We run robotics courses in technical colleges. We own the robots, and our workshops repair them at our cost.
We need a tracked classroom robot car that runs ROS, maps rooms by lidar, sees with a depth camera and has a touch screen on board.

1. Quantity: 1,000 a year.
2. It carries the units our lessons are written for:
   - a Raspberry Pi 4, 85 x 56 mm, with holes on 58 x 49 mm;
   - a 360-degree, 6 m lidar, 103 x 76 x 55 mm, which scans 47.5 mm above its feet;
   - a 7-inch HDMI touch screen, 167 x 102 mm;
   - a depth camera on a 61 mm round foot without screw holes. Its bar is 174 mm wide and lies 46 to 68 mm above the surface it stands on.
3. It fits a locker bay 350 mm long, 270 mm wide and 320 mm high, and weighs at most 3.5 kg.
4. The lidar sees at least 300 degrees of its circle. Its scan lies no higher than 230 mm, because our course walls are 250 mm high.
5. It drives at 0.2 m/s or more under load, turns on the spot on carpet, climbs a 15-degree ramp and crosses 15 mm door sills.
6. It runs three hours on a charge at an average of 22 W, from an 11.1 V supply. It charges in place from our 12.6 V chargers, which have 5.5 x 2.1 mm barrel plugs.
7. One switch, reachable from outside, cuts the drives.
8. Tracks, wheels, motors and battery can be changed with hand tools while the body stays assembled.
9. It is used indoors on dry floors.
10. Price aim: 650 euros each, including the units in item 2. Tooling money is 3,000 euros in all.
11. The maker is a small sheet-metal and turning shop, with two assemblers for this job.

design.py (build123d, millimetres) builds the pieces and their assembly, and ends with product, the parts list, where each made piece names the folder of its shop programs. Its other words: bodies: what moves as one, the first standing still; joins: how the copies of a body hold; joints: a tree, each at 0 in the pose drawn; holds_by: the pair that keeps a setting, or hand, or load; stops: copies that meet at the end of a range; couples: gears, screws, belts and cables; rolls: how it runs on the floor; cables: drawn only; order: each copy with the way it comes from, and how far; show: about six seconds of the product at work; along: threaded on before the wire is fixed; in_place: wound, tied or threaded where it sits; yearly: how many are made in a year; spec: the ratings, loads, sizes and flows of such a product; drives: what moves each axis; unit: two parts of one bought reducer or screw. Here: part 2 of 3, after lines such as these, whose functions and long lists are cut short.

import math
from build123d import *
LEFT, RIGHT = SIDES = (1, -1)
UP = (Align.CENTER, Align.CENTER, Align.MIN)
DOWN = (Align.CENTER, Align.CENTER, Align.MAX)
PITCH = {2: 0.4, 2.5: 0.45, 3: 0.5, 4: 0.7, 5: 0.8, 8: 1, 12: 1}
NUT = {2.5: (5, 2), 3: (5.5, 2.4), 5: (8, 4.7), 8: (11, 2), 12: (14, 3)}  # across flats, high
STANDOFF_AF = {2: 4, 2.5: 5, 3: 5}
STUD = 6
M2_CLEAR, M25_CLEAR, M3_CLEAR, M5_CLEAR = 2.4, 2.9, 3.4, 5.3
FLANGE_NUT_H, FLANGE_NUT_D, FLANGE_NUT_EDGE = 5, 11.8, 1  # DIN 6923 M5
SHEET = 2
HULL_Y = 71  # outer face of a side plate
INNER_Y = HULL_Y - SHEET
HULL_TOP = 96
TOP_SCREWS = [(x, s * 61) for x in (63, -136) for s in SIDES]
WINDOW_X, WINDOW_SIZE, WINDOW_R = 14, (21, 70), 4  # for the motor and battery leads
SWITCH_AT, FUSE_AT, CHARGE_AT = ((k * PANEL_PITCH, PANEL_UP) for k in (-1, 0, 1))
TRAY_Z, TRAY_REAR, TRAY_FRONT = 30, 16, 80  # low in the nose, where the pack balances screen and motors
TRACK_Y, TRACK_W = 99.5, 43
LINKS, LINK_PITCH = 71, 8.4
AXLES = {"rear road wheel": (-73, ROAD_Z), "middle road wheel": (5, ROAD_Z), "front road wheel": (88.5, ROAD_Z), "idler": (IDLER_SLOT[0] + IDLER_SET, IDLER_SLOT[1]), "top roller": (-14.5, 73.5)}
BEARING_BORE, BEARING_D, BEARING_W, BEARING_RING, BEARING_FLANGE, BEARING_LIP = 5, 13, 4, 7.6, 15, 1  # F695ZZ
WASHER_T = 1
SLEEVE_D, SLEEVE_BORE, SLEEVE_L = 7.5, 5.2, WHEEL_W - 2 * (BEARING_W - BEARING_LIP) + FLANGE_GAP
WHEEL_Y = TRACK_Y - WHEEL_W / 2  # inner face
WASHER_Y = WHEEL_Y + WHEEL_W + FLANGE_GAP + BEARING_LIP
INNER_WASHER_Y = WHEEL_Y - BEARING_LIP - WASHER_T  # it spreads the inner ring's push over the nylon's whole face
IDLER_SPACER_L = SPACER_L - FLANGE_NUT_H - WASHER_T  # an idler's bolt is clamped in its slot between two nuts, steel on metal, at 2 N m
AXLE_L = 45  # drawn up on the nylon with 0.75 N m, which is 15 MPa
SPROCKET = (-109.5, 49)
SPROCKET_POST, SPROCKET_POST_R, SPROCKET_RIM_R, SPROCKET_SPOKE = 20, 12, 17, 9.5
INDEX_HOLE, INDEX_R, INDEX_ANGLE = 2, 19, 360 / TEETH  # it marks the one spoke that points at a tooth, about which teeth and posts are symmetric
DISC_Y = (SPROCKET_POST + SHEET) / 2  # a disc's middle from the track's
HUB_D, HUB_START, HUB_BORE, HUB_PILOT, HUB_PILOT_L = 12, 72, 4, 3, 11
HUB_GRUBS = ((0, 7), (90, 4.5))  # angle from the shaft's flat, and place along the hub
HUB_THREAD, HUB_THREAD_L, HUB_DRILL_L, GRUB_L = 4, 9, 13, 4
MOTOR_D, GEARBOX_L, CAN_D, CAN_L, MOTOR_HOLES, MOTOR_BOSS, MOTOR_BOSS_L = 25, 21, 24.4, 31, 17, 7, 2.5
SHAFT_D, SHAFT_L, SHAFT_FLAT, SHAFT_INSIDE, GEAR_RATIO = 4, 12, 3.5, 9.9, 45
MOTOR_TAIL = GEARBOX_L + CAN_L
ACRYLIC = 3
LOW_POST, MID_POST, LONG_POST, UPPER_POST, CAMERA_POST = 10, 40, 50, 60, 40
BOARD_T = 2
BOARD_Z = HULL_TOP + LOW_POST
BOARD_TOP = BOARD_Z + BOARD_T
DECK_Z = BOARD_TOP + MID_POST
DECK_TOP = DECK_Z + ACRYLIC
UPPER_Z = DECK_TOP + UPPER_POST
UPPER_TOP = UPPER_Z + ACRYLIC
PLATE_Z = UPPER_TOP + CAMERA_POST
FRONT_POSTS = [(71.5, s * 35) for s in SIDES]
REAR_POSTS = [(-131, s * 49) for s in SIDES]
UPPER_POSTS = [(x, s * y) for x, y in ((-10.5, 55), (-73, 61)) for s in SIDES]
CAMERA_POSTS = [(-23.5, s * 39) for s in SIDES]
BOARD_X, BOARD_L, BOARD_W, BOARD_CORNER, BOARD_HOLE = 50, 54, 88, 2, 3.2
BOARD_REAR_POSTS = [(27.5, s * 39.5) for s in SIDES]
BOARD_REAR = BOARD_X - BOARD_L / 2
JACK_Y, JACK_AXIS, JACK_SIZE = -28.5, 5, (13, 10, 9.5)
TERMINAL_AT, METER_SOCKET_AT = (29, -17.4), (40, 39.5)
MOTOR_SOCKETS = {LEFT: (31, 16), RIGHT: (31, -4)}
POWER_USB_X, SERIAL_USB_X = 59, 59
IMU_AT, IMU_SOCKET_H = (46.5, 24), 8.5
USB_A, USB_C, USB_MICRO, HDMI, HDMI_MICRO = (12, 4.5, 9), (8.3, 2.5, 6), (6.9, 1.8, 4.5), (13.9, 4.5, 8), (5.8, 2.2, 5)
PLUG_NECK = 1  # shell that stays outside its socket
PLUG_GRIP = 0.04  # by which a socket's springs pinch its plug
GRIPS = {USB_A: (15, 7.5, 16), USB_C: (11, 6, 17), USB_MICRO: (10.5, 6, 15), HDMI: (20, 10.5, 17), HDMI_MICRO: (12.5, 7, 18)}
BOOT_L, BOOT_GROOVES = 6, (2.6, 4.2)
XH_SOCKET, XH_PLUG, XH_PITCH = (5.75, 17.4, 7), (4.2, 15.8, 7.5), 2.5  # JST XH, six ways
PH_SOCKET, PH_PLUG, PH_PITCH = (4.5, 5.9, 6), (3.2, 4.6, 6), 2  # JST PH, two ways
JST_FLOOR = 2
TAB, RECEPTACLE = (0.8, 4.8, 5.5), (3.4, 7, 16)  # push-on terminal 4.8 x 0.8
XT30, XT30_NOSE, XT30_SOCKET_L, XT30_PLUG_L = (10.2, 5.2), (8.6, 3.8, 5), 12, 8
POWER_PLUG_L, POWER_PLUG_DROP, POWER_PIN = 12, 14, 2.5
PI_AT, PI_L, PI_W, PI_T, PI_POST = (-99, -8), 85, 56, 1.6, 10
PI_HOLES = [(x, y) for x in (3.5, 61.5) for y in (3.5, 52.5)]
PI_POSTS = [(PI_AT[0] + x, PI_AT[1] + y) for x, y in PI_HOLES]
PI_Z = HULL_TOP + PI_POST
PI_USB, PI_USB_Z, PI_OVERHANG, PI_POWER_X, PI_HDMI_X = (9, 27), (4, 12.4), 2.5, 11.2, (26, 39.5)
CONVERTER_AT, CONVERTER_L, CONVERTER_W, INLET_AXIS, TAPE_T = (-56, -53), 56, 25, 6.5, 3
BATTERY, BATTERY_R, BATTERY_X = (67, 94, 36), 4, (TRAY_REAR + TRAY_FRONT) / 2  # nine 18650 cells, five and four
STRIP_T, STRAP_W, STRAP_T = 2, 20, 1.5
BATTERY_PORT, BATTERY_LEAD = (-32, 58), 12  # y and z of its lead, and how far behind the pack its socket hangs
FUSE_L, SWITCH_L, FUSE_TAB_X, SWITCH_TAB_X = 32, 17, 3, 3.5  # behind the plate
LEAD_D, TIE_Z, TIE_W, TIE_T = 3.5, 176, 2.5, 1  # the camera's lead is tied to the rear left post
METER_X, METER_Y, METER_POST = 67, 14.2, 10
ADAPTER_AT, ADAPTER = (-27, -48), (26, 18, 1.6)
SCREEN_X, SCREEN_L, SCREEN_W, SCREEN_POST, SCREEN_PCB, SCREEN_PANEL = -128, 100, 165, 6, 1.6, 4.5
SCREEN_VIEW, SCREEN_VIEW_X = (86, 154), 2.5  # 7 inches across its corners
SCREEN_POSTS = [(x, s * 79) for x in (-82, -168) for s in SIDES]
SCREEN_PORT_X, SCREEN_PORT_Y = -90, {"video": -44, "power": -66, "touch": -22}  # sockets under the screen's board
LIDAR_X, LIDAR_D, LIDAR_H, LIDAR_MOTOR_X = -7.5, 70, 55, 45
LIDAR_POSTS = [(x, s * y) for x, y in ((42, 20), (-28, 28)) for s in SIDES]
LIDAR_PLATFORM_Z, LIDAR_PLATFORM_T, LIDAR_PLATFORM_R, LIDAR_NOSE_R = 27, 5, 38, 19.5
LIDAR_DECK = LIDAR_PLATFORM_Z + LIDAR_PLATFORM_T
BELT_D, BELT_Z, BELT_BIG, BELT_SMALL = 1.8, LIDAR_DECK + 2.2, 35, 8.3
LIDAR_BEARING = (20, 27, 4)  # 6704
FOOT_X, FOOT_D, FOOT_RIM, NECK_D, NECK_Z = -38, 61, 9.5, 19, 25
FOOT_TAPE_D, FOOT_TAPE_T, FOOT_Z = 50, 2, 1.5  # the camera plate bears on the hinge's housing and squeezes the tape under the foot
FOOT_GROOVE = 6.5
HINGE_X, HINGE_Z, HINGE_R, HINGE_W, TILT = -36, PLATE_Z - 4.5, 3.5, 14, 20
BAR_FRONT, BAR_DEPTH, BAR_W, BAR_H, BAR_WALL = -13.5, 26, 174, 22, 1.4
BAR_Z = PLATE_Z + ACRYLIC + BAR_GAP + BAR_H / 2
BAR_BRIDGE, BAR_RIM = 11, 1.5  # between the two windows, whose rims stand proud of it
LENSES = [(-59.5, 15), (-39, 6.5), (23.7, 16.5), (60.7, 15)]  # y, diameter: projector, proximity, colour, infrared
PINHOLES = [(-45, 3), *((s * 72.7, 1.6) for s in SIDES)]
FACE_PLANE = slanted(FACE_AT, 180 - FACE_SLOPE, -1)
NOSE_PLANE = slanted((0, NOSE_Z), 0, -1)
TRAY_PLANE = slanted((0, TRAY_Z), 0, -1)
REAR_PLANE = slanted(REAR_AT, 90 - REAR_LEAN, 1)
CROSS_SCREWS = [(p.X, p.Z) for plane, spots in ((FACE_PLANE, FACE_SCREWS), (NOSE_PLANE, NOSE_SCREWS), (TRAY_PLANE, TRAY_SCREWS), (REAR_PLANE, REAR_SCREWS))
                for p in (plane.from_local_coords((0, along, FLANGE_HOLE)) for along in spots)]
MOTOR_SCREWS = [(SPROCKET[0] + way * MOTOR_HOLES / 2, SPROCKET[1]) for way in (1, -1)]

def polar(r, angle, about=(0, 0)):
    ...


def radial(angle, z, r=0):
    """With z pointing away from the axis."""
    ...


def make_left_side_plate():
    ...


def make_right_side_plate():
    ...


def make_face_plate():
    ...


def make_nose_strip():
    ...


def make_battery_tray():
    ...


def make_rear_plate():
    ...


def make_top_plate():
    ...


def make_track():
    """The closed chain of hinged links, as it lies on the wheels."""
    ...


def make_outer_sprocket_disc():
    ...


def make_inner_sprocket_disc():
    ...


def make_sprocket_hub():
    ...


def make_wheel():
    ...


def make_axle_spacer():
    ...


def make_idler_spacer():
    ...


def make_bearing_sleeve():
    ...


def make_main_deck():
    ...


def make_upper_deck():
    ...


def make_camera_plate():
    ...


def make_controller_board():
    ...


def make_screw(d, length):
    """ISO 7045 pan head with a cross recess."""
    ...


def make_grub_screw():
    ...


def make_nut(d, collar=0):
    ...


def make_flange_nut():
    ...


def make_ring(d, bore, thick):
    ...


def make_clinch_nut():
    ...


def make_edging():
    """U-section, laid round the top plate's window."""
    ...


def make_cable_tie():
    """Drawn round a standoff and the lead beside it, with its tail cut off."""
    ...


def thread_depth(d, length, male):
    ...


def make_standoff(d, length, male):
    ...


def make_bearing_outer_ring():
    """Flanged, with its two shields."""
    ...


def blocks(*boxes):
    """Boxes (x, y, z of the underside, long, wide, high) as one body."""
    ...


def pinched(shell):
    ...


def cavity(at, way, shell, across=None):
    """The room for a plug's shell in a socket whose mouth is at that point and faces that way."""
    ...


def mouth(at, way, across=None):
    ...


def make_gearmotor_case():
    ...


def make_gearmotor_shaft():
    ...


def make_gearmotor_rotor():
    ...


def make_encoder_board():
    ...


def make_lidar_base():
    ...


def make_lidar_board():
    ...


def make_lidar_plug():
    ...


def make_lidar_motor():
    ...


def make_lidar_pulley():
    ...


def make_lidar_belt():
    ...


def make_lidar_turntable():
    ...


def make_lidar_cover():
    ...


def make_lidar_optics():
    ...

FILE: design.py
# ---------------------------------------------------------------- depth camera

def make_camera_foot():
    """A trumpet foot, a neck and the housing of the friction hinge."""
    x, z, top = HINGE_X - FOOT_X, HINGE_Z - UPPER_TOP, CAMERA_POST
    with BuildPart() as foot:
        with BuildSketch(Plane.XZ):
            with BuildLine():
                Polyline((NECK_D / 2, NECK_Z), (0, NECK_Z), (0, FOOT_Z), (FOOT_D / 2 - 2, FOOT_Z), (FOOT_D / 2 - 2, 2.5), (FOOT_D / 2, 3), (FOOT_D / 2, FOOT_RIM - 0.8), (FOOT_D / 2 - 0.8, FOOT_RIM))
                ThreePointArc((FOOT_D / 2 - 0.8, FOOT_RIM), (17.5, 14.2), (NECK_D / 2, NECK_Z))
            make_face()
            with Locations((FOOT_D / 2, FOOT_GROOVE)):
                Rectangle(0.8, 0.6, mode=Mode.SUBTRACT)  # seam of its two shells
        revolve(axis=Axis.Z)
        with BuildSketch(Plane.XY.offset(NECK_Z)):
            RectangleRounded(18, 27, 2)
        extrude(amount=6)
        with BuildSketch(Plane.YZ.offset(-8)):
            with Locations((0, top - 4.75)):
                SlotOverall(41, 9.5)
        extrude(amount=24)
        for turn in (0, -TILT):  # the lug's swing
            with Locations(Location((x, 0, z), (0, turn, 0))):
                Box(2 * HINGE_R, HINGE_W, 10, align=UP, mode=Mode.SUBTRACT)
        with Locations(Location((x, 0, z), (90, 0, 0))):
            Cylinder(HINGE_R + 0.05, HINGE_W, mode=Mode.SUBTRACT)
            Cylinder(1.53, HINGE_W + 12, mode=Mode.SUBTRACT)
    return foot.part


def make_camera_tape():
    with BuildPart() as tape:
        Cylinder(FOOT_TAPE_D / 2, FOOT_TAPE_T, align=UP)
    return tape.part


def bar_windows(less=0):
    long = (BAR_W - BAR_BRIDGE) / 2 - BAR_WALL
    with BuildSketch(mode=Mode.PRIVATE) as windows:
        with GridLocations(long + BAR_BRIDGE, 0, 2, 1):
            SlotOverall(long - less, BAR_H - 2 * BAR_WALL - less)
    return windows.sketch


def make_camera_shell():
    """About the middle of its face; x forward."""
    with BuildPart() as shell:
        with BuildSketch(Plane.YZ.offset(-BAR_RIM)):
            SlotOverall(BAR_W, BAR_H)
        extrude(amount=BAR_RIM - BAR_DEPTH)
        fillet(shell.edges().group_by(Axis.X)[0], 3)
        fillet(shell.edges().group_by(Axis.X)[-1], 0.3)
        extrude(Plane.YZ * bar_windows(-2), amount=-BAR_RIM)
        fillet(shell.edges().group_by(Axis.X)[-1], 0.6)
        with BuildSketch(Plane.YZ.offset(-3)):
            SlotOverall(BAR_W - 4, BAR_H - 4)
        extrude(amount=5 - BAR_DEPTH, mode=Mode.SUBTRACT)
        extrude(Plane.YZ * bar_windows(), amount=-1.5, mode=Mode.SUBTRACT)
        extrude(Plane.YZ * bar_windows(2), amount=-3, mode=Mode.SUBTRACT)
    return shell.part


def make_camera_lug():
    with BuildPart() as lug:
        Box(2 * HINGE_R, HINGE_W - 0.04, BAR_Z - BAR_H / 2 - HINGE_Z, align=UP)
        Cylinder(HINGE_R, HINGE_W - 0.04, rotation=(90, 0, 0))
        Cylinder(1.5, HINGE_W + 11.8, rotation=(90, 0, 0))
    return lug.part


def make_camera_window(s):
    with BuildPart() as window:
        extrude((Plane.YZ * bar_windows()).faces().sort_by(Axis.Y)[s > 0], amount=-1.5)
        with BuildSketch(Plane.YZ):
            for y, d in LENSES + PINHOLES:
                with Locations((y, 0)):
                    Circle(d / 2)
        extrude(amount=-1.5, mode=Mode.SUBTRACT)
    return window.part


def make_camera_optics():
    """The sensor board with its stepped lens barrels."""
    with BuildPart() as optics:
        with BuildSketch(Plane.YZ.offset(-14)):
            Rectangle(BAR_W - BAR_H, BAR_H - 4)
        extrude(amount=-1.6)
        for y, d in LENSES:
            with Locations(Location((-0.2, y, 0), (0, 90, 0))):
                Cylinder(d / 2, 13.8, align=DOWN)
                for size, deep in ((0.84, 0.6), (0.64, 1.2), (0.42, 2)):
                    Cylinder(size * d / 2, deep, align=DOWN, mode=Mode.SUBTRACT)
    return optics.part


def make_camera_lens():
    with BuildPart() as lens:
        Cylinder(3.1, 0.8, align=UP)
        fillet(lens.edges().group_by(Axis.Z)[-1], 0.6)
    return lens.part


# ---------------------------------------------------------------- screen (z from the deck, about its middle)

def make_screen_board():
    with BuildPart() as board:
        with Locations((0, 0, SCREEN_POST)):
            Box(SCREEN_L + 2, SCREEN_W + 2, SCREEN_PCB, align=UP)
        add(blocks((0, 0, SCREEN_POST - 1.5, 14, 14, 1.5), (-25, 20, SCREEN_POST - 2.5, 8, 40, 2.5)))
    return board.part


def make_screen_socket(shell):
    """Upright, with its mouth at z = 0."""
    with BuildPart() as socket:
        Box(shell[0] + 1.2, shell[1] + 1.2, shell[2] + 0.5, align=DOWN)
        Box(*pinched(shell), align=DOWN, mode=Mode.SUBTRACT)
    return socket.part


def make_screen_frame():
    with BuildPart() as frame:
        Box(SCREEN_L - 3, SCREEN_W - 3, 1, align=UP)
        with Locations((0, 0, 1)):
            Box(SCREEN_L, SCREEN_W, SCREEN_PANEL - 2, align=UP)
        with Locations((0, 0, SCREEN_PANEL / 2)):  # the frame's catches
            with GridLocations(SCREEN_L / 3, SCREEN_W, 3, 2):
                Box(4, 0.8, 1, mode=Mode.SUBTRACT)
            with GridLocations(SCREEN_L, SCREEN_W / 4, 2, 4):
                Box(0.8, 4, 1, mode=Mode.SUBTRACT)
    return frame.part


def make_screen_bezel():
    with BuildPart() as bezel:
        with BuildSketch():
            RectangleRounded(SCREEN_L, SCREEN_W, 0.5)
            with Locations((SCREEN_VIEW_X, 0)):
                Rectangle(*SCREEN_VIEW, mode=Mode.SUBTRACT)
        extrude(amount=1)
    return bezel.part


def make_screen_cell():
    return blocks((SCREEN_VIEW_X, 0, 0, *SCREEN_VIEW, 1))


# ---------------------------------------------------------------- computer (from its rear right corner)

def make_computer_board():
    with BuildPart() as board:
        with BuildSketch():
            RectangleRounded(PI_L, PI_W, 3, align=Align.MIN)
            with Locations(*PI_HOLES):
                Circle(1.35, mode=Mode.SUBTRACT)
        extrude(amount=PI_T)
    return board.part


def make_computer_chips():
    """Header, memory, controllers and ribbon sockets."""
    with BuildPart() as chips:
        add(blocks((32.5, 52.5, 0, 50.8, 5, 2.5), (45, 32.5, 0, 10, 15, 1.1), (59, 24, 0, 8, 8, 1), (59, 38, 0, 6, 6, 1), (4, 28, 0, 2.5, 22, 5.5), (46.5, 11.5, 0, 2.5, 22, 5.5), (54, 6, 0, 7, 12, 6)))
        with Locations((32.5, 52.5, 0)):
            with GridLocations(2.54, 2.54, 20, 2):
                Box(0.64, 0.64, 8.5, align=UP)
    return chips.part


def make_computer_ports():
    """USB stacks, Ethernet, USB-C, micro-HDMI and the processor's lid."""
    end = PI_L + PI_OVERHANG
    with BuildPart() as ports:
        add(blocks(*[(end - 8.75, y, 0, 17.5, 14.5, 16) for y in PI_USB], (end - 10.6, 45.75, 0, 21.2, 16, 13.5), (29.25, 32.5, 0, 15, 15, 2.4), (12, 42, 0, 11, 13, 1.6),
                   (PI_POWER_X, 2.5, 0, 9, 7.4, 3.2), *[(x, 2.6, 0, 6.6, 7.6, 3) for x in PI_HDMI_X]))
        add([cavity((end, y, z), (1, 0, 0), USB_A) for y in PI_USB for z in PI_USB_Z], mode=Mode.SUBTRACT)
        add([cavity((end, 45.75, 6.5), (1, 0, 0), (11.8, 8.5, 14)), cavity((PI_POWER_X, -1.2, 1.6), (0, -1, 0), USB_C)], mode=Mode.SUBTRACT)
        add([cavity((x, -1.2, 1.5), (0, -1, 0), HDMI_MICRO) for x in PI_HDMI_X], mode=Mode.SUBTRACT)
    return ports.part


# ---------------------------------------------------------------- small units

def make_terminal(pitch, deep, high):
    """Two-way screw terminal; the wires come in from +x."""
    with BuildPart() as block:
        Box(deep, 2 * pitch + 0.2, high, align=UP)
        chamfer(block.edges().group_by(Axis.Z)[-1].filter_by(Axis.Y), 1.2)
        with GridLocations(0, pitch, 1, 2):
            with Locations((0, 0, high)):
                Cylinder(0.35 * pitch, 2, mode=Mode.SUBTRACT)
                Box(0.6 * pitch, 0.6, 3.4, mode=Mode.SUBTRACT)  # slot of the screw
            with Locations((deep / 2, 0, 3.2)):
                Box(deep, 0.7 * pitch, 3.8, mode=Mode.SUBTRACT)
    return block.part


def barrel_socket(body, axis):
    """For a plug of 5.5 x 2.5; its mouth faces +x at the origin."""
    with BuildPart() as socket:
        add(body)
        with Locations(radial(0, axis)):
            Cylinder((5.5 - PLUG_GRIP) / 2, 9, align=DOWN, mode=Mode.SUBTRACT)
            Cylinder(POWER_PIN / 2 - 0.025, 10, align=DOWN)  # centre pin
    return socket.part


def make_supply_socket():
    with BuildPart() as body:
        Box(*JACK_SIZE, align=(Align.MAX, Align.CENTER, Align.MIN))
        fillet(body.edges().group_by(Axis.Z)[-1].filter_by(Axis.X), 2)
    return barrel_socket(body.part, JACK_AXIS)


def make_converter_inlet():
    with BuildPart() as body:
        add(blocks((-1.75, 0, 0, 3.5, 9, 11), (-7.2, 0, 0, 14.4, 9, INLET_AXIS)))
        with Locations(radial(0, INLET_AXIS)):
            Cylinder(4.4, 14.4, align=DOWN)
    return barrel_socket(body.part, INLET_AXIS)


def make_board_socket(shell, deep, high):
    """A lying USB socket; its mouth faces +x at the origin."""
    with BuildPart() as socket:
        add(blocks((-deep / 2, 0, 0, deep, shell[0] + 1.2, high)))
        add(cavity((0, 0, high / 2), (1, 0, 0), shell), mode=Mode.SUBTRACT)
    return socket.part


def make_jst_socket(size, plug):
    with BuildPart() as socket:
        Box(*size, align=UP)
        with Locations((0, 0, JST_FLOOR)):
            Box(*pinched(plug), align=UP, mode=Mode.SUBTRACT)  # the slots that key the plug are left out
    return socket.part


def make_jst_plug(size, pitch, ways):
    with BuildPart() as plug:
        Box(*size, align=UP)
        with Locations((0, 0, size[2])):
            with GridLocations(0, pitch, 1, ways):
                Box(2, pitch - 0.5, 3, mode=Mode.SUBTRACT)
    return plug.part


def make_receptacle():
    """Insulated; the end of its tab is at z = 0."""
    with BuildPart() as receptacle:
        with Locations((0, 0, TAB[2])):
            Box(*RECEPTACLE, align=DOWN)
        fillet(receptacle.edges().filter_by(Axis.Z), 1)
        Box(*pinched(TAB), align=UP, mode=Mode.SUBTRACT)
    return receptacle.part


def make_imu_socket():
    with BuildPart() as socket:
        Box(2.54, 8 * 2.54, IMU_SOCKET_H, align=UP)
        with Locations((0, 0, IMU_SOCKET_H)):
            with GridLocations(0, 2.54, 1, 8):
                Box(*pinched((0.64, 0.64, 6)), align=DOWN, mode=Mode.SUBTRACT)
    return socket.part


def make_imu():
    with BuildPart() as imu:
        add(blocks((0, 0, 0, 2.54, 8 * 2.54, 1.5), (6, 0, 1.5, 15.5, 21, 1.2), (7, 0, 2.7, 3, 3, 1), (7, 6, 2.7, 3, 1.6, 1.1), (7, -6, 2.7, 2, 1.2, 0.8)))
        with GridLocations(0, 2.54, 1, 8):
            Box(0.64, 0.64, 9)
    return imu.part


def make_converter_capacitor():
    with BuildPart() as can:
        Cylinder(4.6, 10, align=UP)
        fillet(can.edges().group_by(Axis.Z)[-1], 0.6)
        Box(9.6, 9.6, 1.2, align=UP)
    return can.part


def make_meter_board():
    with BuildPart() as board:
        with BuildSketch():
            Rectangle(13, 23)
            SlotCenterToCenter(2 * METER_Y, 5, rotation=90)
            with GridLocations(0, 2 * METER_Y, 1, 2):
                Circle(M2_CLEAR / 2, mode=Mode.SUBTRACT)
        extrude(amount=1)
    return board.part


def segments():
    with BuildSketch(mode=Mode.PRIVATE) as bars:
        with GridLocations(0, 7.2, 1, 3):
            with GridLocations(4.4, 0, 3, 1):
                Rectangle(1.1, 3.2)
            with GridLocations(4.4, 4.6, 2, 2):
                Rectangle(3.8, 1.1)
    return bars.sketch


def make_meter_display():
    with BuildPart() as display:
        Box(13, 23, 7, align=UP)
        extrude(Plane.XY.offset(7) * segments(), amount=-1, mode=Mode.SUBTRACT)
    return display.part


def make_meter_segments():
    with BuildPart() as lights:
        extrude(segments(), amount=-1)
    return lights.part


def make_battery():
    with BuildPart() as pack:
        Box(*BATTERY, align=UP)
        fillet(pack.edges(), BATTERY_R)
    return pack.part


def make_battery_strap():
    """Round the pack and, through two slots, round the tray; z from the tray's underside."""
    with BuildSketch() as held:
        Rectangle(BATTERY[1], SHEET + STRIP_T + BATTERY[2], align=(Align.CENTER, Align.MIN))
        fillet(held.vertices().group_by(Axis.Y)[-1], BATTERY_R)
        fillet(held.vertices().group_by(Axis.Y)[0], 1)
    with BuildPart() as strap:
        with BuildSketch(Plane.YZ):
            offset(held.sketch, STRAP_T)
            add(held.sketch, mode=Mode.SUBTRACT)
        extrude(amount=STRAP_W / 2, both=True)
    return strap.part


def make_battery_socket():
    """XT30, with its mouth at z = 0."""
    with BuildPart() as socket:
        Box(*XT30, XT30_SOCKET_L, align=DOWN)
        Box(*pinched(XT30_NOSE), align=DOWN, mode=Mode.SUBTRACT)
    return socket.part


def make_battery_plug():
    with BuildPart() as plug:
        Box(*XT30, XT30_PLUG_L, align=UP)
        Box(*XT30_NOSE, align=DOWN)
    return plug.part


def make_fuse_holder():
    """For a 5 x 20 fuse; its cap is turned out with a coin."""
    with BuildPart() as holder:
        Cylinder(7.5, 3, align=UP)
        chamfer(holder.edges().group_by(Axis.Z)[-1], 0.6)
        with Locations((0, 0, 3)):
            Box(9, 1.4, 1.5, align=DOWN, mode=Mode.SUBTRACT)
        Cylinder(6, 9, align=DOWN)
        Cylinder(5, FUSE_L - 6, align=DOWN)
        with GridLocations(2 * FUSE_TAB_X, 0, 2, 1):
            Box(*TAB[:2], FUSE_L, align=DOWN)
    return holder.part


def make_switch():
    """Snap-in rocker switch 21 x 15, drawn on."""
    with BuildPart() as switch:
        Box(21, 15, 2, align=UP)
        Box(19, 12.7, 11, align=DOWN)
        with BuildSketch(Plane.XZ):
            Polygon((-8.3, 2), (8.3, 2), (8.3, 2.2), (0, 3), (-8.3, 5), align=None)
        extrude(amount=5, both=True)
        with BuildSketch(Plane.XZ):  # snap wedges
            Polygon((9.5, -SHEET), (9.5, -8), (10.3, -SHEET), align=None)
            mirror(about=Plane.YZ)
        extrude(amount=2.8, both=True)
        with GridLocations(2 * SWITCH_TAB_X, 0, 2, 1):
            Box(*TAB[:2], SWITCH_L, align=DOWN)
    return switch.part


def make_charge_socket():
    with BuildPart() as socket:
        Cylinder(5, 2, align=UP)
        Cylinder(4, 8, align=DOWN)
        Cylinder(3.25, 13, align=DOWN)
        with Locations((0, 0, 2)):
            Cylinder(2.85, 9, align=DOWN, mode=Mode.SUBTRACT)
        Cylinder(1, 8, align=DOWN)
    return socket.part


# ---------------------------------------------------------------- plugs (z out of the socket, from its mouth)

def make_plug(shell, boot=True):
    wide, high, long = GRIPS[shell]
    with BuildPart() as plug:
        with Locations((0, 0, PLUG_NECK)):
            Box(shell[0], shell[1], shell[2] + PLUG_NECK, align=DOWN)
        with BuildSketch(Plane.XY.offset(PLUG_NECK)):
            RectangleRounded(wide, high, 0.3 * high)
        extrude(amount=long)
        if boot:
            with Locations((0, 0, PLUG_NECK + long)):
                add(make_boot(shell))
                with Locations(*[(0, 0, z) for z in BOOT_GROOVES]):
                    add(make_ring(high, high - 2.6, 0.6), mode=Mode.SUBTRACT)
    return plug.part


def make_boot(shell):
    wide, high, _ = GRIPS[shell]
    with BuildPart(mode=Mode.PRIVATE) as boot:
        with BuildSketch():
            RectangleRounded(wide - 0.6, high - 0.6, 0.3 * high)
        extrude(amount=2)
        Cone(high / 2 - 0.4, high / 2 - 0.9, BOOT_L, align=UP)
    return boot.part


def make_power_plug():
    """Angled, 5.5 x 2.5; its lead leaves toward -y."""
    with BuildPart() as plug:
        Cylinder(2.75, 9, align=DOWN)
        Cylinder(POWER_PIN / 2, 9, align=DOWN, mode=Mode.SUBTRACT)
        Cylinder(4.5, POWER_PLUG_L + 5, align=UP)
        fillet(plug.edges().group_by(Axis.Z)[-1], 2)
        with Locations(Location((0, 0, POWER_PLUG_L), (90, 0, 0))):
            Cone(4, 2.6, POWER_PLUG_DROP, align=UP)
    return plug.part


# ---------------------------------------------------------------- places

def outward(x, y, z, s):
    """On side s, with z pointing away from the hull."""
    return Location(Plane((x, s * y, z), (1, 0, 0), (0, s, 0)))


def inward(x, y, z, s):
    return Location(Plane((x, s * y, z), (1, 0, 0), (0, -s, 0)))


def below(x, y, z):
    return Location((x, y, z), (180, 0, 0))


WHEELS = [(f"{side} {name}", s, x, z) for side, s in zip(("left", "right"), SIDES) for name, (x, z) in AXLES.items()]
IDLERS = [wheel for wheel in WHEELS if "idler" in wheel[0]]
FIXED_WHEELS = [wheel for wheel in WHEELS if wheel not in IDLERS]
SPROCKET_POSTS = [polar(SPROCKET_POST_R, INDEX_ANGLE + 120 * k) for k in range(3)]
DISC_IN, DISC_OUT = TRACK_Y - DISC_Y - SHEET / 2, TRACK_Y + DISC_Y - SHEET / 2
LIDAR_AT = Pos(LIDAR_X, 0, DECK_TOP)
BAR_AT = Pos(BAR_FRONT, 0, BAR_Z)
SCREEN_UNDER = DECK_TOP + SCREEN_POST
SCREEN_GLASS = SCREEN_UNDER + SCREEN_PCB + SCREEN_PANEL - 1
PI_TOP = PI_Z + PI_T
CONVERTER_TOP = HULL_TOP + TAPE_T + 1.6
ADAPTER_UNDER = DECK_Z - TAPE_T - ADAPTER[2]
METER_TOP = DECK_TOP + METER_POST + 1
BATTERY_Z = TRAY_Z + SHEET + STRIP_T
SWITCH_PLACE = Location(REAR_PLANE) * below(*SWITCH_AT, 0)
FUSE_PLACE = Location(REAR_PLANE) * below(*FUSE_AT, 0)
CHARGE_PLACE = Location(REAR_PLANE) * below(*CHARGE_AT, 0)
TAB_ENDS = [place * Pos(way * x, 0, -long) for place, x, long in ((SWITCH_PLACE, SWITCH_TAB_X, SWITCH_L), (FUSE_PLACE, FUSE_TAB_X, FUSE_L)) for way in (1, -1)]
USB_A_SOCKET, MICRO_SOCKET = (USB_A, 14, 6.5), (USB_MICRO, 5.5, 2.8)
FORE, AFT, PORT, STARBOARD, ABOVE, UNDER = (1, 0, 0), (-1, 0, 0), (0, 1, 0), (0, -1, 0), (0, 0, 1), (0, 0, -1)
BATTERY_MOUTH = mouth((BATTERY_X - BATTERY[0] / 2 - BATTERY_LEAD - XT30_SOCKET_L, *BATTERY_PORT), AFT)
TIED_POST = UPPER_POSTS[2]

# Socket mouths: shell, point, the way that they face
PORTS = {
    **{f"computer usb {k + 1}": (USB_A, (PI_AT[0] + PI_L + PI_OVERHANG, PI_AT[1] + y, PI_TOP + z), FORE) for k, (y, z) in enumerate((y, z) for z in PI_USB_Z for y in PI_USB)},
    "computer power": (USB_C, (PI_AT[0] + PI_POWER_X, PI_AT[1] - 1.2, PI_TOP + 1.6), STARBOARD),
    "computer video": (HDMI_MICRO, (PI_AT[0] + PI_HDMI_X[1], PI_AT[1] - 1.2, PI_TOP + 1.5), STARBOARD),
    "controller power": (USB_A, (POWER_USB_X, -BOARD_W / 2 - 1, BOARD_TOP + USB_A_SOCKET[2] / 2), STARBOARD),
    "controller serial": (USB_MICRO, (SERIAL_USB_X, BOARD_W / 2 + 0.5, BOARD_TOP + MICRO_SOCKET[2] / 2), PORT),
    "converter": (USB_A, (CONVERTER_AT[0] - CONVERTER_L / 2, CONVERTER_AT[1] + 5.5, CONVERTER_TOP + USB_A_SOCKET[2] / 2), AFT),
    "adapter": (USB_MICRO, (ADAPTER_AT[0] + ADAPTER[0] / 2, ADAPTER_AT[1], ADAPTER_UNDER - MICRO_SOCKET[2] / 2), FORE),
    **{f"screen {use}": (shell, (SCREEN_PORT_X, SCREEN_PORT_Y[use], SCREEN_UNDER - shell[2] - 0.5), UNDER) for use, shell in (("video", HDMI), ("power", USB_MICRO), ("touch", USB_MICRO))},
}
BRAIDED_A = ("computer usb 1", "computer usb 2", "controller power", "converter")
BLACK_A = ("computer usb 3", "computer usb 4")
BRAIDED_MICRO = ("controller serial", "adapter", "screen power")


def plugged(port, out=0):
    _, at, way = PORTS[port]
    return mouth(Vector(at) + Vector(way) * out, way, PORT if way == UNDER else None)


def booted(port):
    return plugged(port, PLUG_NECK + GRIPS[PORTS[port][0]][2])


def socket_at(port, socket):
    _, (x, y, z), way = PORTS[port]
    return Location(Plane((x, y, z - socket[2] / 2), way, ABOVE))


if __name__ == "__main__":
    wheel, spacer, sleeve, washer = make_wheel(), make_axle_spacer(), make_bearing_sleeve(), make_ring(10, M5_CLEAR, WASHER_T)
    outer_ring, inner_ring = make_bearing_outer_ring(), make_ring(BEARING_RING, BEARING_BORE, BEARING_W)
    bearings = [place for _, s, x, z in WHEELS for place in (outward(x, WASHER_Y - BEARING_W, z, s), inward(x, WHEEL_Y - BEARING_LIP + BEARING_W, z, s))]
    motors = [outward(SPROCKET[0], INNER_Y, SPROCKET[1], s) for s in SIDES]
    hubs = [outward(SPROCKET[0], HUB_START, SPROCKET[1], s) for s in SIDES]
    inner_discs, outer_discs = ([outward(SPROCKET[0], y, SPROCKET[1], s) for s in SIDES] for y in (DISC_IN, DISC_OUT))
    copies = lambda piece, places: [place * piece for place in places]
    m3x6, m3x8, m25x8, m2x6, m3_nut = make_screw(3, 6), make_screw(3, 8), make_screw(2.5, 8), make_screw(2, 6), make_nut(3)
    converter = Pos(*CONVERTER_AT, CONVERTER_TOP)
    assembly = Compound(children=[
        inward(0, HULL_Y, 0, RIGHT) * Rot(180, 0, 0) * make_right_side_plate(),  # Right side plate-1
        inward(0, HULL_Y, 0, LEFT) * make_left_side_plate(),  # Left side plate-1
        Location(FACE_PLANE) * make_face_plate(),  # Face plate-1

        Location(NOSE_PLANE) * make_nose_strip(),  # Nose strip-1
        Location(TRAY_PLANE) * make_battery_tray(),  # Battery tray-1
        Location(REAR_PLANE) * make_rear_plate(),  # Rear plate-1
        Pos(0, 0, HULL_TOP - SHEET) * make_top_plate(),  # Top plate-1
        Pos(WINDOW_X, 0, HULL_TOP - SHEET) * make_edging(),  # Window edging-1
        *copies(make_clinch_nut(), [inward(x, INNER_Y - SHEET, z, s) for s in SIDES for x, z in CROSS_SCREWS] + [below(x, y, HULL_TOP - 2 * SHEET) for x, y in TOP_SCREWS]),  # Clinch nut
        *copies(make_clinch_nut(), [below(x, y, HULL_TOP - SHEET) for x, y in REAR_POSTS]),  # Clinch nut
        *copies(m3x6, [outward(x, HULL_Y, z, s) for s in SIDES for x, z in CROSS_SCREWS]),  # Hull screw, thread lock
        *copies(m3x6, [Pos(x, y, HULL_TOP) for x, y in TOP_SCREWS]),  # Top screw, thread lock
        *copies(make_gearmotor_case(), motors),  # Gearmotor case
        *copies(make_gearmotor_shaft(), motors),  # Gearmotor shaft
        *copies(make_gearmotor_rotor(), motors),  # Gearmotor rotor
        *copies(make_encoder_board(), motors),  # Gearmotor encoder
        *copies(m3x6, [outward(x, HULL_Y, z, s) for s in SIDES for x, z in MOTOR_SCREWS]),  # Motor screw, thread lock
        *copies(make_sprocket_hub(), hubs),  # Sprocket hub
        *copies(make_grub_screw(), [hub * radial(*at, tip + GRUB_L) for hub in hubs for at, tip in zip(HUB_GRUBS, (SHAFT_FLAT - SHAFT_D / 2, SHAFT_D / 2 - 0.01))]),  # Grub screw, thread lock
        *copies(make_inner_sprocket_disc(), inner_discs),  # Inner sprocket disc
        *copies(make_outer_sprocket_disc(), outer_discs),  # Outer sprocket disc
        *copies(make_standoff(3, SPROCKET_POST, False), [disc * Pos(*at, SHEET) for disc in inner_discs for at in SPROCKET_POSTS]),  # Sprocket post
        *copies(m3x8, [disc * Pos(*at, SHEET) for disc in outer_discs for at in SPROCKET_POSTS]),  # Sprocket screw, thread lock
        *copies(m3x8, [disc * below(*at, 0) for disc in inner_discs for at in SPROCKET_POSTS]),  # Sprocket screw, thread lock
        *copies(make_ring(9, 4.3, 0.8), [disc * Pos(0, 0, SHEET) for disc in outer_discs]),  # Hub washer
        *copies(make_screw(HUB_THREAD, 8), [disc * Pos(0, 0, SHEET + 0.8) for disc in outer_discs]),  # Hub screw, thread lock
        *copies(wheel, [outward(x, WHEEL_Y, z, s) for _, s, x, z in WHEELS]),  # Wheel
        *copies(outer_ring, bearings),  # Bearing outer ring
        *copies(inner_ring, bearings),  # Bearing inner ring
        *copies(sleeve, [outward(x, WASHER_Y - BEARING_W - SLEEVE_L, z, s) for _, s, x, z in WHEELS]),  # Bearing sleeve
        *copies(spacer, [outward(x, HULL_Y, z, s) for _, s, x, z in FIXED_WHEELS]),  # Axle spacer
        *copies(make_idler_spacer(), [outward(x, INNER_WASHER_Y - IDLER_SPACER_L, z, s) for _, s, x, z in IDLERS]),  # Idler spacer
        *copies(washer, [outward(x, y, z, s) for _, s, x, z in WHEELS for y in (WASHER_Y, INNER_WASHER_Y)]),  # Axle washer
        *copies(washer, [outward(x, HULL_Y + FLANGE_NUT_H, z, s) for _, s, x, z in IDLERS]),  # Idler washer
        *copies(make_flange_nut(), [outward(x, HULL_Y, z, s) for _, s, x, z in IDLERS]),  # Idler nut
        *copies(make_screw(5, AXLE_L), [outward(x, WASHER_Y + WASHER_T, z, s) for _, s, x, z in WHEELS]),  # Axle bolt
        *copies(make_nut(5, 1.5), [inward(x, INNER_Y, z, s) for _, s, x, z in WHEELS]),  # Axle nut
        *copies(make_track(), [Pos(0, s * TRACK_Y, 0) for s in SIDES]),  # Track
        *copies(blocks((0, 0, 0, 40, 25, STRIP_T)), [Pos(BATTERY_X, s * 22, TRAY_Z + SHEET) for s in SIDES]),  # Battery strip
        Pos(BATTERY_X, 0, BATTERY_Z) * make_battery(),  # Battery-1
        Pos(BATTERY_X, 0, TRAY_Z) * make_battery_strap(),  # Battery strap-1
        BATTERY_MOUTH * make_battery_socket(),  # Battery socket-1
        BATTERY_MOUTH * make_battery_plug(),  # Battery plug-1
        FUSE_PLACE * make_fuse_holder(),  # Fuse holder-1
        Location(REAR_PLANE) * Pos(*FUSE_AT, SHEET) * make_nut(12),  # Fuse holder nut-1
        SWITCH_PLACE * make_switch(),  # Main switch-1
        *copies(make_receptacle(), TAB_ENDS),  # Push-on terminal
        CHARGE_PLACE * make_charge_socket(),  # Charge socket-1
        Location(REAR_PLANE) * Pos(*CHARGE_AT, SHEET) * make_nut(8),  # Charge socket nut-1
        *copies(make_standoff(3, LOW_POST, True), [Pos(x, y, HULL_TOP) for x, y in FRONT_POSTS + BOARD_REAR_POSTS]),  # Board post
        *copies(m3_nut, [below(x, y, HULL_TOP - SHEET) for x, y in FRONT_POSTS + BOARD_REAR_POSTS]),  # Post nut, thread lock
        Pos(BOARD_X, 0, BOARD_Z) * make_controller_board(),  # Controller board-1
        *copies(m3x6, [Pos(x, y, BOARD_TOP) for x, y in BOARD_REAR_POSTS]),  # Board screw, thread lock
        Location((BOARD_REAR, JACK_Y, BOARD_TOP), (0, 0, 180)) * make_supply_socket(),  # Supply socket-1
        Location((*TERMINAL_AT, BOARD_TOP), (0, 0, 180)) * make_terminal(3.5, 7.6, 9),  # Supply terminal-1
        *copies(make_jst_socket(XH_SOCKET, XH_PLUG), [Pos(*MOTOR_SOCKETS[s], BOARD_TOP) for s in SIDES]),  # Motor socket
        Location((*METER_SOCKET_AT, BOARD_TOP), (0, 0, 90)) * make_jst_socket(PH_SOCKET, PH_PLUG),  # Voltmeter socket-1
        socket_at("controller power", USB_A_SOCKET) * make_board_socket(*USB_A_SOCKET),  # Power USB socket-1
        socket_at("controller serial", MICRO_SOCKET) * make_board_socket(*MICRO_SOCKET),  # Serial USB socket-1
        Pos(*IMU_AT, BOARD_TOP) * make_imu_socket(),  # IMU socket-1
        Pos(*IMU_AT, BOARD_TOP + IMU_SOCKET_H) * make_imu(),  # IMU module-1
        *copies(make_standoff(2.5, PI_POST, True), [Pos(x, y, HULL_TOP) for x, y in PI_POSTS]),  # Computer post
        *copies(make_nut(2.5), [below(x, y, HULL_TOP - SHEET) for x, y in PI_POSTS]),  # Computer nut, thread lock
        Pos(*PI_AT, PI_Z) * make_computer_board(),  # Computer board-1
        Pos(*PI_AT, PI_TOP) * make_computer_chips(),  # Computer chips-1
        Pos(*PI_AT, PI_TOP) * make_computer_ports(),  # Computer ports-1
        *copies(make_screw(2.5, 6), [Pos(x, y, PI_TOP) for x, y in PI_POSTS]),  # Computer screw, thread lock
        Pos(*CONVERTER_AT, HULL_TOP) * blocks((0, 0, 0, CONVERTER_L - 6, CONVERTER_W - 4, TAPE_T)),  # Converter tape-1
        converter * blocks((0, 0, -1.6, CONVERTER_L, CONVERTER_W, 1.6), (5, -7, 0, 6, 5, 1.8), (-4, -8, 0, 5, 4, 1.6), *[(x, -11.3, 0, 2, 1.2, 0.9) for x in (-6, -2, 2, 6)]),  # Converter board-1
        *copies(make_terminal(5, 7.6, 10), [converter * Pos(23.5, -7, 0), converter * Location((-23.5, -7.2, 0), (0, 0, 180))]),  # Converter terminal
        *copies(make_converter_capacitor(), [converter * Pos(x, -7, 0) for x in (-13.5, 14)]),  # Converter capacitor
        converter * blocks((-1, 4.5, 0, 12, 12, 8)),  # Converter coil-1
        converter * Pos(CONVERTER_L / 2, 6, 0) * make_converter_inlet(),  # Converter inlet-1
        socket_at("converter", USB_A_SOCKET) * make_board_socket(*USB_A_SOCKET),  # Converter outlet-1
        *copies(make_standoff(3, MID_POST, True), [Pos(x, y, BOARD_TOP) for x, y in FRONT_POSTS]),  # Front post
        *copies(make_standoff(3, LONG_POST, True), [Pos(x, y, HULL_TOP + BOARD_T) for x, y in REAR_POSTS]),  # Rear post
        *copies(make_ring(6, 3.2, BOARD_T), [Pos(x, y, HULL_TOP) for x, y in REAR_POSTS]),  # Post spacer
        Pos(0, 0, DECK_Z) * make_main_deck(),  # Main deck-1
        *copies(m3x8, [Pos(x, y, DECK_TOP) for x, y in REAR_POSTS]),  # Rear deck screw, nylon patch
        *copies(m3x8, [Pos(x, y, DECK_TOP) for x, y in FRONT_POSTS]),  # Front deck screw, nylon patch
        LIDAR_AT * make_lidar_base(),  # Lidar base-1
        LIDAR_AT * make_lidar_board(),  # Lidar board-1
        LIDAR_AT * make_lidar_plug(),  # Lidar plug-1
        LIDAR_AT * Pos(LIDAR_MOTOR_X, 0, LIDAR_PLATFORM_Z) * make_lidar_motor(),  # Lidar motor-1
        LIDAR_AT * Pos(LIDAR_MOTOR_X, 0, BELT_Z) * make_lidar_pulley(),  # Lidar pulley-1
        LIDAR_AT * Pos(0, 0, BELT_Z) * make_lidar_belt(),  # Lidar belt-1
        LIDAR_AT * Pos(0, 0, LIDAR_DECK + 0.7) * make_ring(23, LIDAR_BEARING[0], LIDAR_BEARING[2]),  # Lidar bearing inner ring-1
        LIDAR_AT * Pos(0, 0, LIDAR_DECK + 0.7) * make_ring(LIDAR_BEARING[1], 23.06, LIDAR_BEARING[2]),  # Lidar bearing outer ring-1
        LIDAR_AT * make_lidar_turntable(),  # Lidar turntable-1
        LIDAR_AT * make_lidar_optics(),  # Lidar optics-1
        LIDAR_AT * make_lidar_cover(),  # Lidar cover-1
        *copies(m25x8, [below(LIDAR_X + x, y, DECK_Z) for x, y in LIDAR_POSTS]),  # Lidar screw, nylon patch
        Pos(*ADAPTER_AT, DECK_Z - TAPE_T) * blocks((0, 0, 0, ADAPTER[0] - 4, ADAPTER[1] - 2, TAPE_T)),  # Adapter tape-1
        Pos(*ADAPTER_AT, ADAPTER_UNDER) * blocks((0, 0, 0, *ADAPTER), (-4, 6, -5, 17, 6, 5), (-2, -4, -1, 5, 5, 1)),  # Adapter board-1
        socket_at("adapter", MICRO_SOCKET) * make_board_socket(*MICRO_SOCKET),  # Adapter socket-1
        *copies(make_standoff(2, METER_POST, False), [Pos(METER_X, s * METER_Y, DECK_TOP) for s in SIDES]),  # Voltmeter post
        Pos(METER_X, 0, METER_TOP - 1) * make_meter_board(),  # Voltmeter board-1
        Pos(METER_X, 0, METER_TOP) * make_meter_display(),  # Voltmeter display-1
        Pos(METER_X, 0, METER_TOP + 7) * make_meter_segments(),  # Voltmeter segments-1
        *copies(m2x6, [Pos(METER_X, s * METER_Y, METER_TOP) for s in SIDES]),  # Voltmeter screw, nylon patch
        *copies(m2x6, [below(METER_X, s * METER_Y, DECK_Z) for s in SIDES]),  # Voltmeter post screw, nylon patch
        *copies(make_standoff(3, SCREEN_POST, False), [Pos(x, y, DECK_TOP) for x, y in SCREEN_POSTS]),  # Screen post
        Pos(SCREEN_X, 0, DECK_TOP) * make_screen_board(),  # Screen board-1
        Pos(SCREEN_X, 0, SCREEN_UNDER + SCREEN_PCB) * make_screen_frame(),  # Screen frame-1
        Pos(SCREEN_X, 0, SCREEN_GLASS) * make_screen_bezel(),  # Screen bezel-1
        Pos(SCREEN_X, 0, SCREEN_GLASS) * make_screen_cell(),  # Screen cell-1
        plugged("screen video") * make_screen_socket(HDMI),  # Screen HDMI socket-1
        *copies(make_screen_socket(USB_MICRO), [plugged("screen power"), plugged("screen touch")]),  # Screen USB socket
        *copies(m3x8, [below(x, y, DECK_Z) for x, y in SCREEN_POSTS]),  # Screen screw, nylon patch
        *copies(make_standoff(3, UPPER_POST, False), [Pos(x, y, DECK_TOP) for x, y in UPPER_POSTS]),  # Upper post
        *copies(m3x8, [below(x, y, DECK_Z) for x, y in UPPER_POSTS] + [Pos(x, y, UPPER_TOP) for x, y in UPPER_POSTS]),  # Upper post screw, nylon patch
        Pos(0, 0, UPPER_Z) * make_upper_deck(),  # Upper deck-1
        *copies(make_standoff(3, CAMERA_POST, False), [Pos(x, y, UPPER_TOP) for x, y in CAMERA_POSTS]),  # Camera post
        Pos(0, 0, PLATE_Z) * make_camera_plate(),  # Camera plate-1
        *copies(m3x8, [below(x, y, UPPER_Z) for x, y in CAMERA_POSTS] + [Pos(x, y, PLATE_Z + ACRYLIC) for x, y in CAMERA_POSTS]),  # Camera post screw, nylon patch
        Pos(FOOT_X, 0, UPPER_TOP) * make_camera_foot(),  # Camera foot-1
        Pos(FOOT_X, 0, UPPER_TOP) * make_camera_tape(),  # Camera tape-1
        Pos(HINGE_X, 0, HINGE_Z) * make_camera_lug(),  # Camera lug-1
        BAR_AT * make_camera_shell(),  # Camera shell-1
        BAR_AT * make_camera_window(LEFT),  # Camera left window-1
        BAR_AT * make_camera_window(RIGHT),  # Camera right window-1
        BAR_AT * make_camera_optics(),  # Camera optics-1
        *copies(make_camera_lens(), [BAR_AT * Location((-2.2, y, 0), (0, 90, 0)) for y, d in LENSES if d > 10]),  # Camera lens
        *copies(make_plug(USB_A, False), [plugged(port) for port in BRAIDED_A]),  # Braided USB plug
        *copies(make_boot(USB_A), [booted(port) for port in BRAIDED_A]),  # Braided USB boot
        *copies(make_plug(USB_MICRO, False), [plugged(port) for port in BRAIDED_MICRO]),  # Braided micro plug
        *copies(make_boot(USB_MICRO), [booted(port) for port in BRAIDED_MICRO]),  # Braided micro boot
        plugged("computer power") * make_plug(USB_C),  # USB-C plug-1
        *copies(make_plug(USB_A), [plugged(port) for port in BLACK_A]),  # Black USB plug
        plugged("screen touch") * make_plug(USB_MICRO),  # Touch plug-1
        plugged("screen video") * make_plug(HDMI),  # HDMI plug-1
        plugged("computer video") * make_plug(HDMI_MICRO),  # Micro HDMI plug-1
        mouth((BOARD_REAR, JACK_Y, BOARD_TOP + JACK_AXIS), AFT) * make_power_plug(),  # Supply plug-1
        *copies(make_jst_plug(XH_PLUG, XH_PITCH, 6), [Pos(*MOTOR_SOCKETS[s], BOARD_TOP + JST_FLOOR) for s in SIDES]),  # Motor plug
        Location((*METER_SOCKET_AT, BOARD_TOP + JST_FLOOR), (0, 0, 90)) * make_jst_plug(PH_PLUG, PH_PITCH, 2),  # Voltmeter plug-1
        Pos(*TIED_POST, TIE_Z) * make_cable_tie(),  # Cable tie-1
    ])


# ---------------------------------------------------------------- the product

BLUE, BLACK_ACRYLIC, BLACK, WHITE, NYLON = "#1498d8 anodised aluminium", "#0c0c0e plastic", "#18181a plastic", "white plastic", "#e6e6da plastic"
GEARMOTOR = "gear motor 25 mm, 12 V, spur gearbox 45:1, 130 rpm, 0.59 N m and 3 A at stall, Hall encoder"
LIDAR = "360 degree lidar scanner RPLIDAR A1, 6 m, 5 V 2 W, with its DC motor, belt and encoder"
CAMERA = "structured-light depth camera on a foot with a torque hinge, USB, 5 V 2.5 W"
SCREEN = "7-inch HDMI touch screen, 5 V 3 W"
COMPUTER = "Raspberry Pi 4 B computer, 4 GB, 5 V 3 A"
CONVERTER = "step-down converter module, 12 V to 5 V 5 A"
METER = "three-digit LED voltmeter module, 2.5 to 30 V"
ADAPTER_UNIT = "serial-to-USB adapter for the lidar, 5 V"
WHEEL_BEARING = "flanged ball bearing F695ZZ, 5 x 13 x 4"
BRAIDED_USB, BRAIDED_MICRO_USB = "USB-A plug on a braided lead, 5 V 3 A", "micro-USB plug on a braided lead, 5 V 2 A"


def made(folder, material, finish, **more):
    return {"folder": folder, "material": material, "finish": finish, **more}


def unit(name, material, finish, grams, **more):
    return {"bought": name, "material": material, "finish": finish, "grams": grams, **more}


def thread(d, start, end, male=False):
    return {"male": male, "d": d, "pitch": PITCH[d], "from": list(start), "to": list(end)}


def standoff(d, length, male, name=None):
    deep = thread_depth(d, length, male)
    threads = [thread(d, (0, 0, 0), (0, 0, -STUD), True)] if male else [thread(d, (0, 0, 0), (0, 0, deep))] if length > 2 * deep else []
    threads.append(thread(d, (0, 0, length), (0, 0, length - deep if threads else 0)))
    name = name or f"hexagon standoff M{d} x {length}, {'male-female' if male else 'female-female'}, {STANDOFF_AF[d]} across flats, brass"
    return {"bought": name, "material": "brass", "finish": "brass", "threads": threads}


def names(piece, *numbers):
    return [f"{piece}-{n}" for n in numbers]


def first(piece, count, start=1):
    return names(piece, *range(start, start + count))


def put(what, way=None, travel=15):
    step = {"put": [what] if isinstance(what, str) else what}
    return {**step, "from": list(way), "travel": travel} if way else step


def side_way(s):
    return (0, s, 0)


def motor_parts(n):
    return [f"Gearmotor {part}-{n}" for part in ("case", "shaft", "rotor", "encoder")]


def clinched(plate):
    """A plate with its nuts, pressed in from the inside of the hull."""
    return [put(plate + "-1"), *(put(names("Clinch nut", *numbers), way, 5) for way, numbers in CLINCHED[plate])]


def wheel_steps(n, wheel):
    """The inner bearing is pressed in to its flange, and the outer one, by both rings, down to the sleeve. The wheel is stacked on its bolt, which then goes through the side plate."""
    name, out, back = wheel[0] + " set", side_way(wheel[1]), side_way(-wheel[1])
    rings = lambda k: names("Bearing outer ring", k) + names("Bearing inner ring", k)
    stack = [f"Idler {piece}-{IDLERS.index(wheel) + 1}" for piece in ("spacer", "washer", "nut")] if wheel in IDLERS else names("Axle spacer", FIXED_WHEELS.index(wheel) + 1)
    core = [put(f"Wheel-{n}"), put(rings(2 * n), back), put(f"Bearing sleeve-{n}", out), put(rings(2 * n - 1), out), put(f"Axle washer-{2 * n - 1}", out), put(f"Axle bolt-{n}", out, AXLE_L + 2),
            *(put(piece, back, 40) for piece in (f"Axle washer-{2 * n}", *stack))]
    return [{"group": name, "steps": core}, put("@" + name, out, 20), put(f"Axle nut-{n}", back, 14)]


def sprocket_steps(n, name, s):
    """The discs are screwed up with a gauge pin through both index holes, which puts their teeth in line.
    The first grub screw is set to the flat's height beforehand, and keys the hub as it is pushed home."""
    out, back = side_way(s), side_way(-s)
    core = [put(f"Outer sprocket disc-{n}"), put(first("Sprocket post", 3, 3 * n - 2), back), put(first("Sprocket screw, thread lock", 3, 3 * n - 2), out), put(f"Sprocket hub-{n}", back),
            put(f"Hub washer-{n}", out), put(f"Hub screw, thread lock-{n}", out), put(f"Inner sprocket disc-{n}", back, 20), put(first("Sprocket screw, thread lock", 3, 3 * n + 4), back),
            put(f"Grub screw, thread lock-{2 * n - 1}", FORE, 10)]
    return [{"group": name, "steps": core}, put("@" + name, out, 20), put(f"Grub screw, thread lock-{2 * n}", (0, 0, -s), 10)]


def cable(d, finish, start, *between_and_end):
    """From a point and its heading, through points, to a point and its heading."""
    *between, end = between_and_end
    points = [Vector(start[0]), *map(Vector, between), Vector(end[0])]
    ways = [Vector(start[1]), *(((b - a).normalized() + (c - b).normalized()).normalized() for a, b, c in zip(points, points[1:], points[2:])), Vector(end[1])]
    return {"d": d, "finish": finish, "through": [["hull", [round(v, 2) for v in p], [round(v, 3) for v in w]] for p, w in zip(points, ways)]}


def leaves(port):
    return tuple((booted(port) * Pos(0, 0, BOOT_L)).position), PORTS[port][2]


def turned(end):
    return end[0], tuple(-v for v in end[1])


def enters(port):
    return turned(leaves(port))


def motor_wire(s, k):
    """Wire k of a ribbon: over the controller's edge, through the top plate and aft under it. The right motor is the left one turned over, so its wire 1 is the lowest."""
    x, y = MOTOR_SOCKETS[s][0], MOTOR_SOCKETS[s][1] + XH_PITCH * k
    end = (SPROCKET[0] + 14, s * (INNER_Y - MOTOR_TAIL - 3.3), SPROCKET[1] + 2 * s * k)
    return cable(1.3, WHITE, ((x, y, BOARD_TOP + 7), ABOVE), (x, y, 120), (x - 5, y, 125), (x - 10, y, 120), (x - 10, y, 112), (x - 10, y, 98), (10, y, 86), (-5, y, 85), (-48, y, 85),
                 (-72, (y + end[1]) / 2, end[2] + 18), (end, AFT))


BRAID, RED, LEAD = "#d8c8a8 plastic", "red plastic", "black rubber"
TERMINAL_WAYS = [((TERMINAL_AT[0] - 1, TERMINAL_AT[1] + s * 1.75, BOARD_TOP + 3.2), FORE) for s in SIDES]
SWITCH_IN, SWITCH_OUT, FUSE_OUT, FUSE_IN = ((tuple((end * Pos(0, 0, TAB[2] - RECEPTACLE[2])).position), tuple(-REAR_PLANE.z_dir)) for end in TAB_ENDS)
PACK_TAILS, SOCKET_CUPS, BATTERY_TAILS = ([(tuple((BATTERY_MOUTH * Pos(way * 2.5, 0, z)).position), AFT) for way in (-1, 1)] for z in (-XT30_SOCKET_L - BATTERY_LEAD, -XT30_SOCKET_L, XT30_PLUG_L))
CHARGE_TAGS = [(tuple((CHARGE_PLACE * Pos(way * 1.8, 0, -13)).position), tuple(-REAR_PLANE.z_dir)) for way in (1, -1)]
PLUG_TAILS = [((BOARD_REAR - POWER_PLUG_L, JACK_Y + s, BOARD_TOP + JACK_AXIS - POWER_PLUG_DROP), UNDER) for s in SIDES]
BESIDE_POST = (TIED_POST[0], TIED_POST[1] + (STANDOFF_AF[3] + LEAD_D) / 2 + 0.2)
CLINCHED = {  # the way that each nut comes from, and its number
    **{plate: [(STARBOARD, (2 * k + 1, 2 * k + 2)), (PORT, (2 * k + 9, 2 * k + 10))] for k, plate in enumerate(("Face plate", "Nose strip", "Battery tray", "Rear plate"))},
    "Left side plate": [(UNDER, (17, 19))], "Right side plate": [(UNDER, (18, 20))], "Top plate": [(UNDER, (21, 22))]}
LIDAR_PARTS = [f"Lidar {part}-1" for part in ("base", "board", "plug", "motor", "pulley", "belt", "bearing inner ring", "bearing outer ring", "turntable", "optics", "cover")]
CAMERA_HEAD = ["Camera lug-1", "Camera shell-1", "Camera left window-1", "Camera right window-1", "Camera optics-1", *first("Camera lens", 3)]
SOLDERED = ["Supply socket-1", "Supply terminal-1", "Motor socket-1", "Motor socket-2", "Voltmeter socket-1", "Power USB socket-1", "Serial USB socket-1", "IMU socket-1"]
braided = lambda kind, *numbers: names(f"Braided {kind} plug", *numbers) + names(f"Braided {kind} boot", *numbers)
NUMBERED_SIDES = ((1, "left", LEFT), (2, "right", RIGHT))

product = {
    "name": "Tracked ROS robot car with lidar and depth camera",
    "yearly": 1000,
    "pieces": {
        "Right side plate": made("right_side_plate", "aluminium 5052-H32", BLUE),
        "Left side plate": made("left_side_plate", "aluminium 5052-H32", BLUE),
        "Face plate": made("face_plate", "aluminium 5052-H32", BLUE),
        "Nose strip": made("nose_strip", "aluminium 5052-H32", BLUE),
        "Battery tray": made("battery_tray", "aluminium 5052-H32", BLUE),
        "Rear plate": made("rear_plate", "aluminium 5052-H32", BLUE),
        "Top plate": made("top_plate", "aluminium 5052-H32", BLUE),
        "Inner sprocket disc": made("inner_sprocket_disc", "aluminium 5052-H32", BLUE),
        "Outer sprocket disc": made("outer_sprocket_disc", "aluminium 5052-H32", BLUE),
        "Sprocket hub": made("sprocket_hub", "brass C360", "brass"),
        "Wheel": made("wheel", "acetal (POM)", BLACK_ACRYLIC),
        "Bearing sleeve": made("bearing_sleeve", "brass C360", "brass"),
        "Axle spacer": made("axle_spacer", "PA6", NYLON),
        "Idler spacer": made("idler_spacer", "PA6", NYLON),
        "Main deck": made("main_deck", "acrylic", BLACK_ACRYLIC),
        "Upper deck": made("upper_deck", "acrylic", BLACK_ACRYLIC),
        "Camera plate": made("camera_plate", "acrylic", BLACK_ACRYLIC),
        "Controller board": made("controller_board", "FR4", "#1c3f8f plastic"),
        **{name: {"bought": "ISO7045 M3x6"} for name in ("Hull screw, thread lock", "Top screw, thread lock", "Motor screw, thread lock", "Board screw, thread lock")},
        **{name: {"bought": "ISO7045 M3x8"} for name in ("Sprocket screw, thread lock", "Front deck screw, nylon patch", "Rear deck screw, nylon patch", "Screen screw, nylon patch",
                                                         "Upper post screw, nylon patch", "Camera post screw, nylon patch")},
        "Clinch nut": {"bought": "CLINCH M3"},
        "Hub screw, thread lock": {"bought": "ISO7045 M4x8"},
        "Hub washer": {"bought": "ISO7089 M4"},
        "Grub screw, thread lock": {"bought": f"ISO4026 M3x{GRUB_L}"},
        "Axle bolt": {"bought": f"ISO7045 M5x{AXLE_L}"},
        **{name: {"bought": "ISO7089 M5"} for name in ("Axle washer", "Idler washer")},
        "Idler nut": unit("serrated flange nut M5, class 8, zinc plated, DIN 6923", "steel", "zinc steel", 2.1, threads=[thread(5, (0, 0, 0), (0, 0, FLANGE_NUT_H))]),
        "Axle nut": {"bought": "ISO7040 M5"},
        "Post nut, thread lock": {"bought": "ISO4032 M3"},
        "Computer nut, thread lock": {"bought": "ISO4032 M2.5"},
        "Computer screw, thread lock": {"bought": "ISO7045 M2.5x6"},
        "Lidar screw, nylon patch": {"bought": "ISO7045 M2.5x8"},
        **{name: {"bought": "ISO7045 M2x6"} for name in ("Voltmeter screw, nylon patch", "Voltmeter post screw, nylon patch")},
        "Sprocket post": standoff(3, SPROCKET_POST, False),
        "Board post": standoff(3, LOW_POST, True),
        "Front post": standoff(3, MID_POST, True),
        "Rear post": standoff(3, LONG_POST, True),
        "Upper post": standoff(3, UPPER_POST, False),
        "Camera post": standoff(3, CAMERA_POST, False),
        "Computer post": standoff(2.5, PI_POST, True),
        "Voltmeter post": standoff(2, METER_POST, False),
        "Post spacer": unit("round spacer M3 x 2, bore 3.2, outside 6, nylon", "nylon", BLACK, 0.05),
        "Bearing outer ring": unit(WHEEL_BEARING, "bearing steel 100Cr6", "chrome", 2.1),
        "Bearing inner ring": unit(WHEEL_BEARING, "bearing steel 100Cr6", "chrome", 0.7),
        "Track": unit(f"model tank track: chain of {LINKS} plastic links with steel pins, {LINK_PITCH} mm pitch, {TRACK_W} wide", "acetal (POM)", "#222224 plastic", 115),
        "Gearmotor case": unit(GEARMOTOR, "steel", "zinc steel", 72, threads=[thread(3, (s * MOTOR_HOLES / 2, 0, 0), (s * MOTOR_HOLES / 2, 0, -6)) for s in SIDES]),
        "Gearmotor shaft": unit(GEARMOTOR, "steel", "steel", 2),
        "Gearmotor rotor": unit(GEARMOTOR, "steel", "copper", 22),
        "Gearmotor encoder": unit(GEARMOTOR, "FR4", "green plastic", 4),
        "Battery": unit("lithium battery pack 3S3P of 18650 cells, 11.1 V 8.4 Ah, with protection and thermistor", "lithium cells in a PVC sleeve", "#1f55c8 plastic", 440),
        "Battery socket": unit("XT30 socket on the pack's lead, 15 A", "PA6", "yellow plastic", 1),
        "Battery plug": unit("XT30 plug, 15 A", "PA6", "yellow plastic", 1),
        "Fuse holder": unit("panel fuse holder, M12 x 1, with a slow 5 A fuse 5 x 20", "PBT", BLACK, 6, threads=[thread(12, (0, 0, 0), (0, 0, -9), True)]),
        "Fuse holder nut": unit("panel nut M12 x 1", "PA6", BLACK, 0.3, threads=[thread(12, (0, 0, 0), (0, 0, NUT[12][1]))]),
        "Window edging": unit("rubber edging, U-section, for 2 mm sheet", "rubber", "black rubber", 1.2),
        "Cable tie": unit("cable tie 2.5 x 100, nylon, 80 N", "pa66", BLACK, 0.3, flexible=True),
        "Battery strip": unit("self-adhesive hook-and-loop strip 40 x 25", "fabric", "black fabric", 1),
        "Battery strap": unit("hook-and-loop strap 20 x 350", "fabric", "black fabric", 4),
        "Push-on terminal": unit("insulated push-on receptacle 4.8 x 0.8, crimped, 15 A", "brass", "red plastic", 0.8),
        "Main switch": unit("snap-in rocker switch 21 x 15, 1-pole, 10 A", "PA6", BLACK, 4),
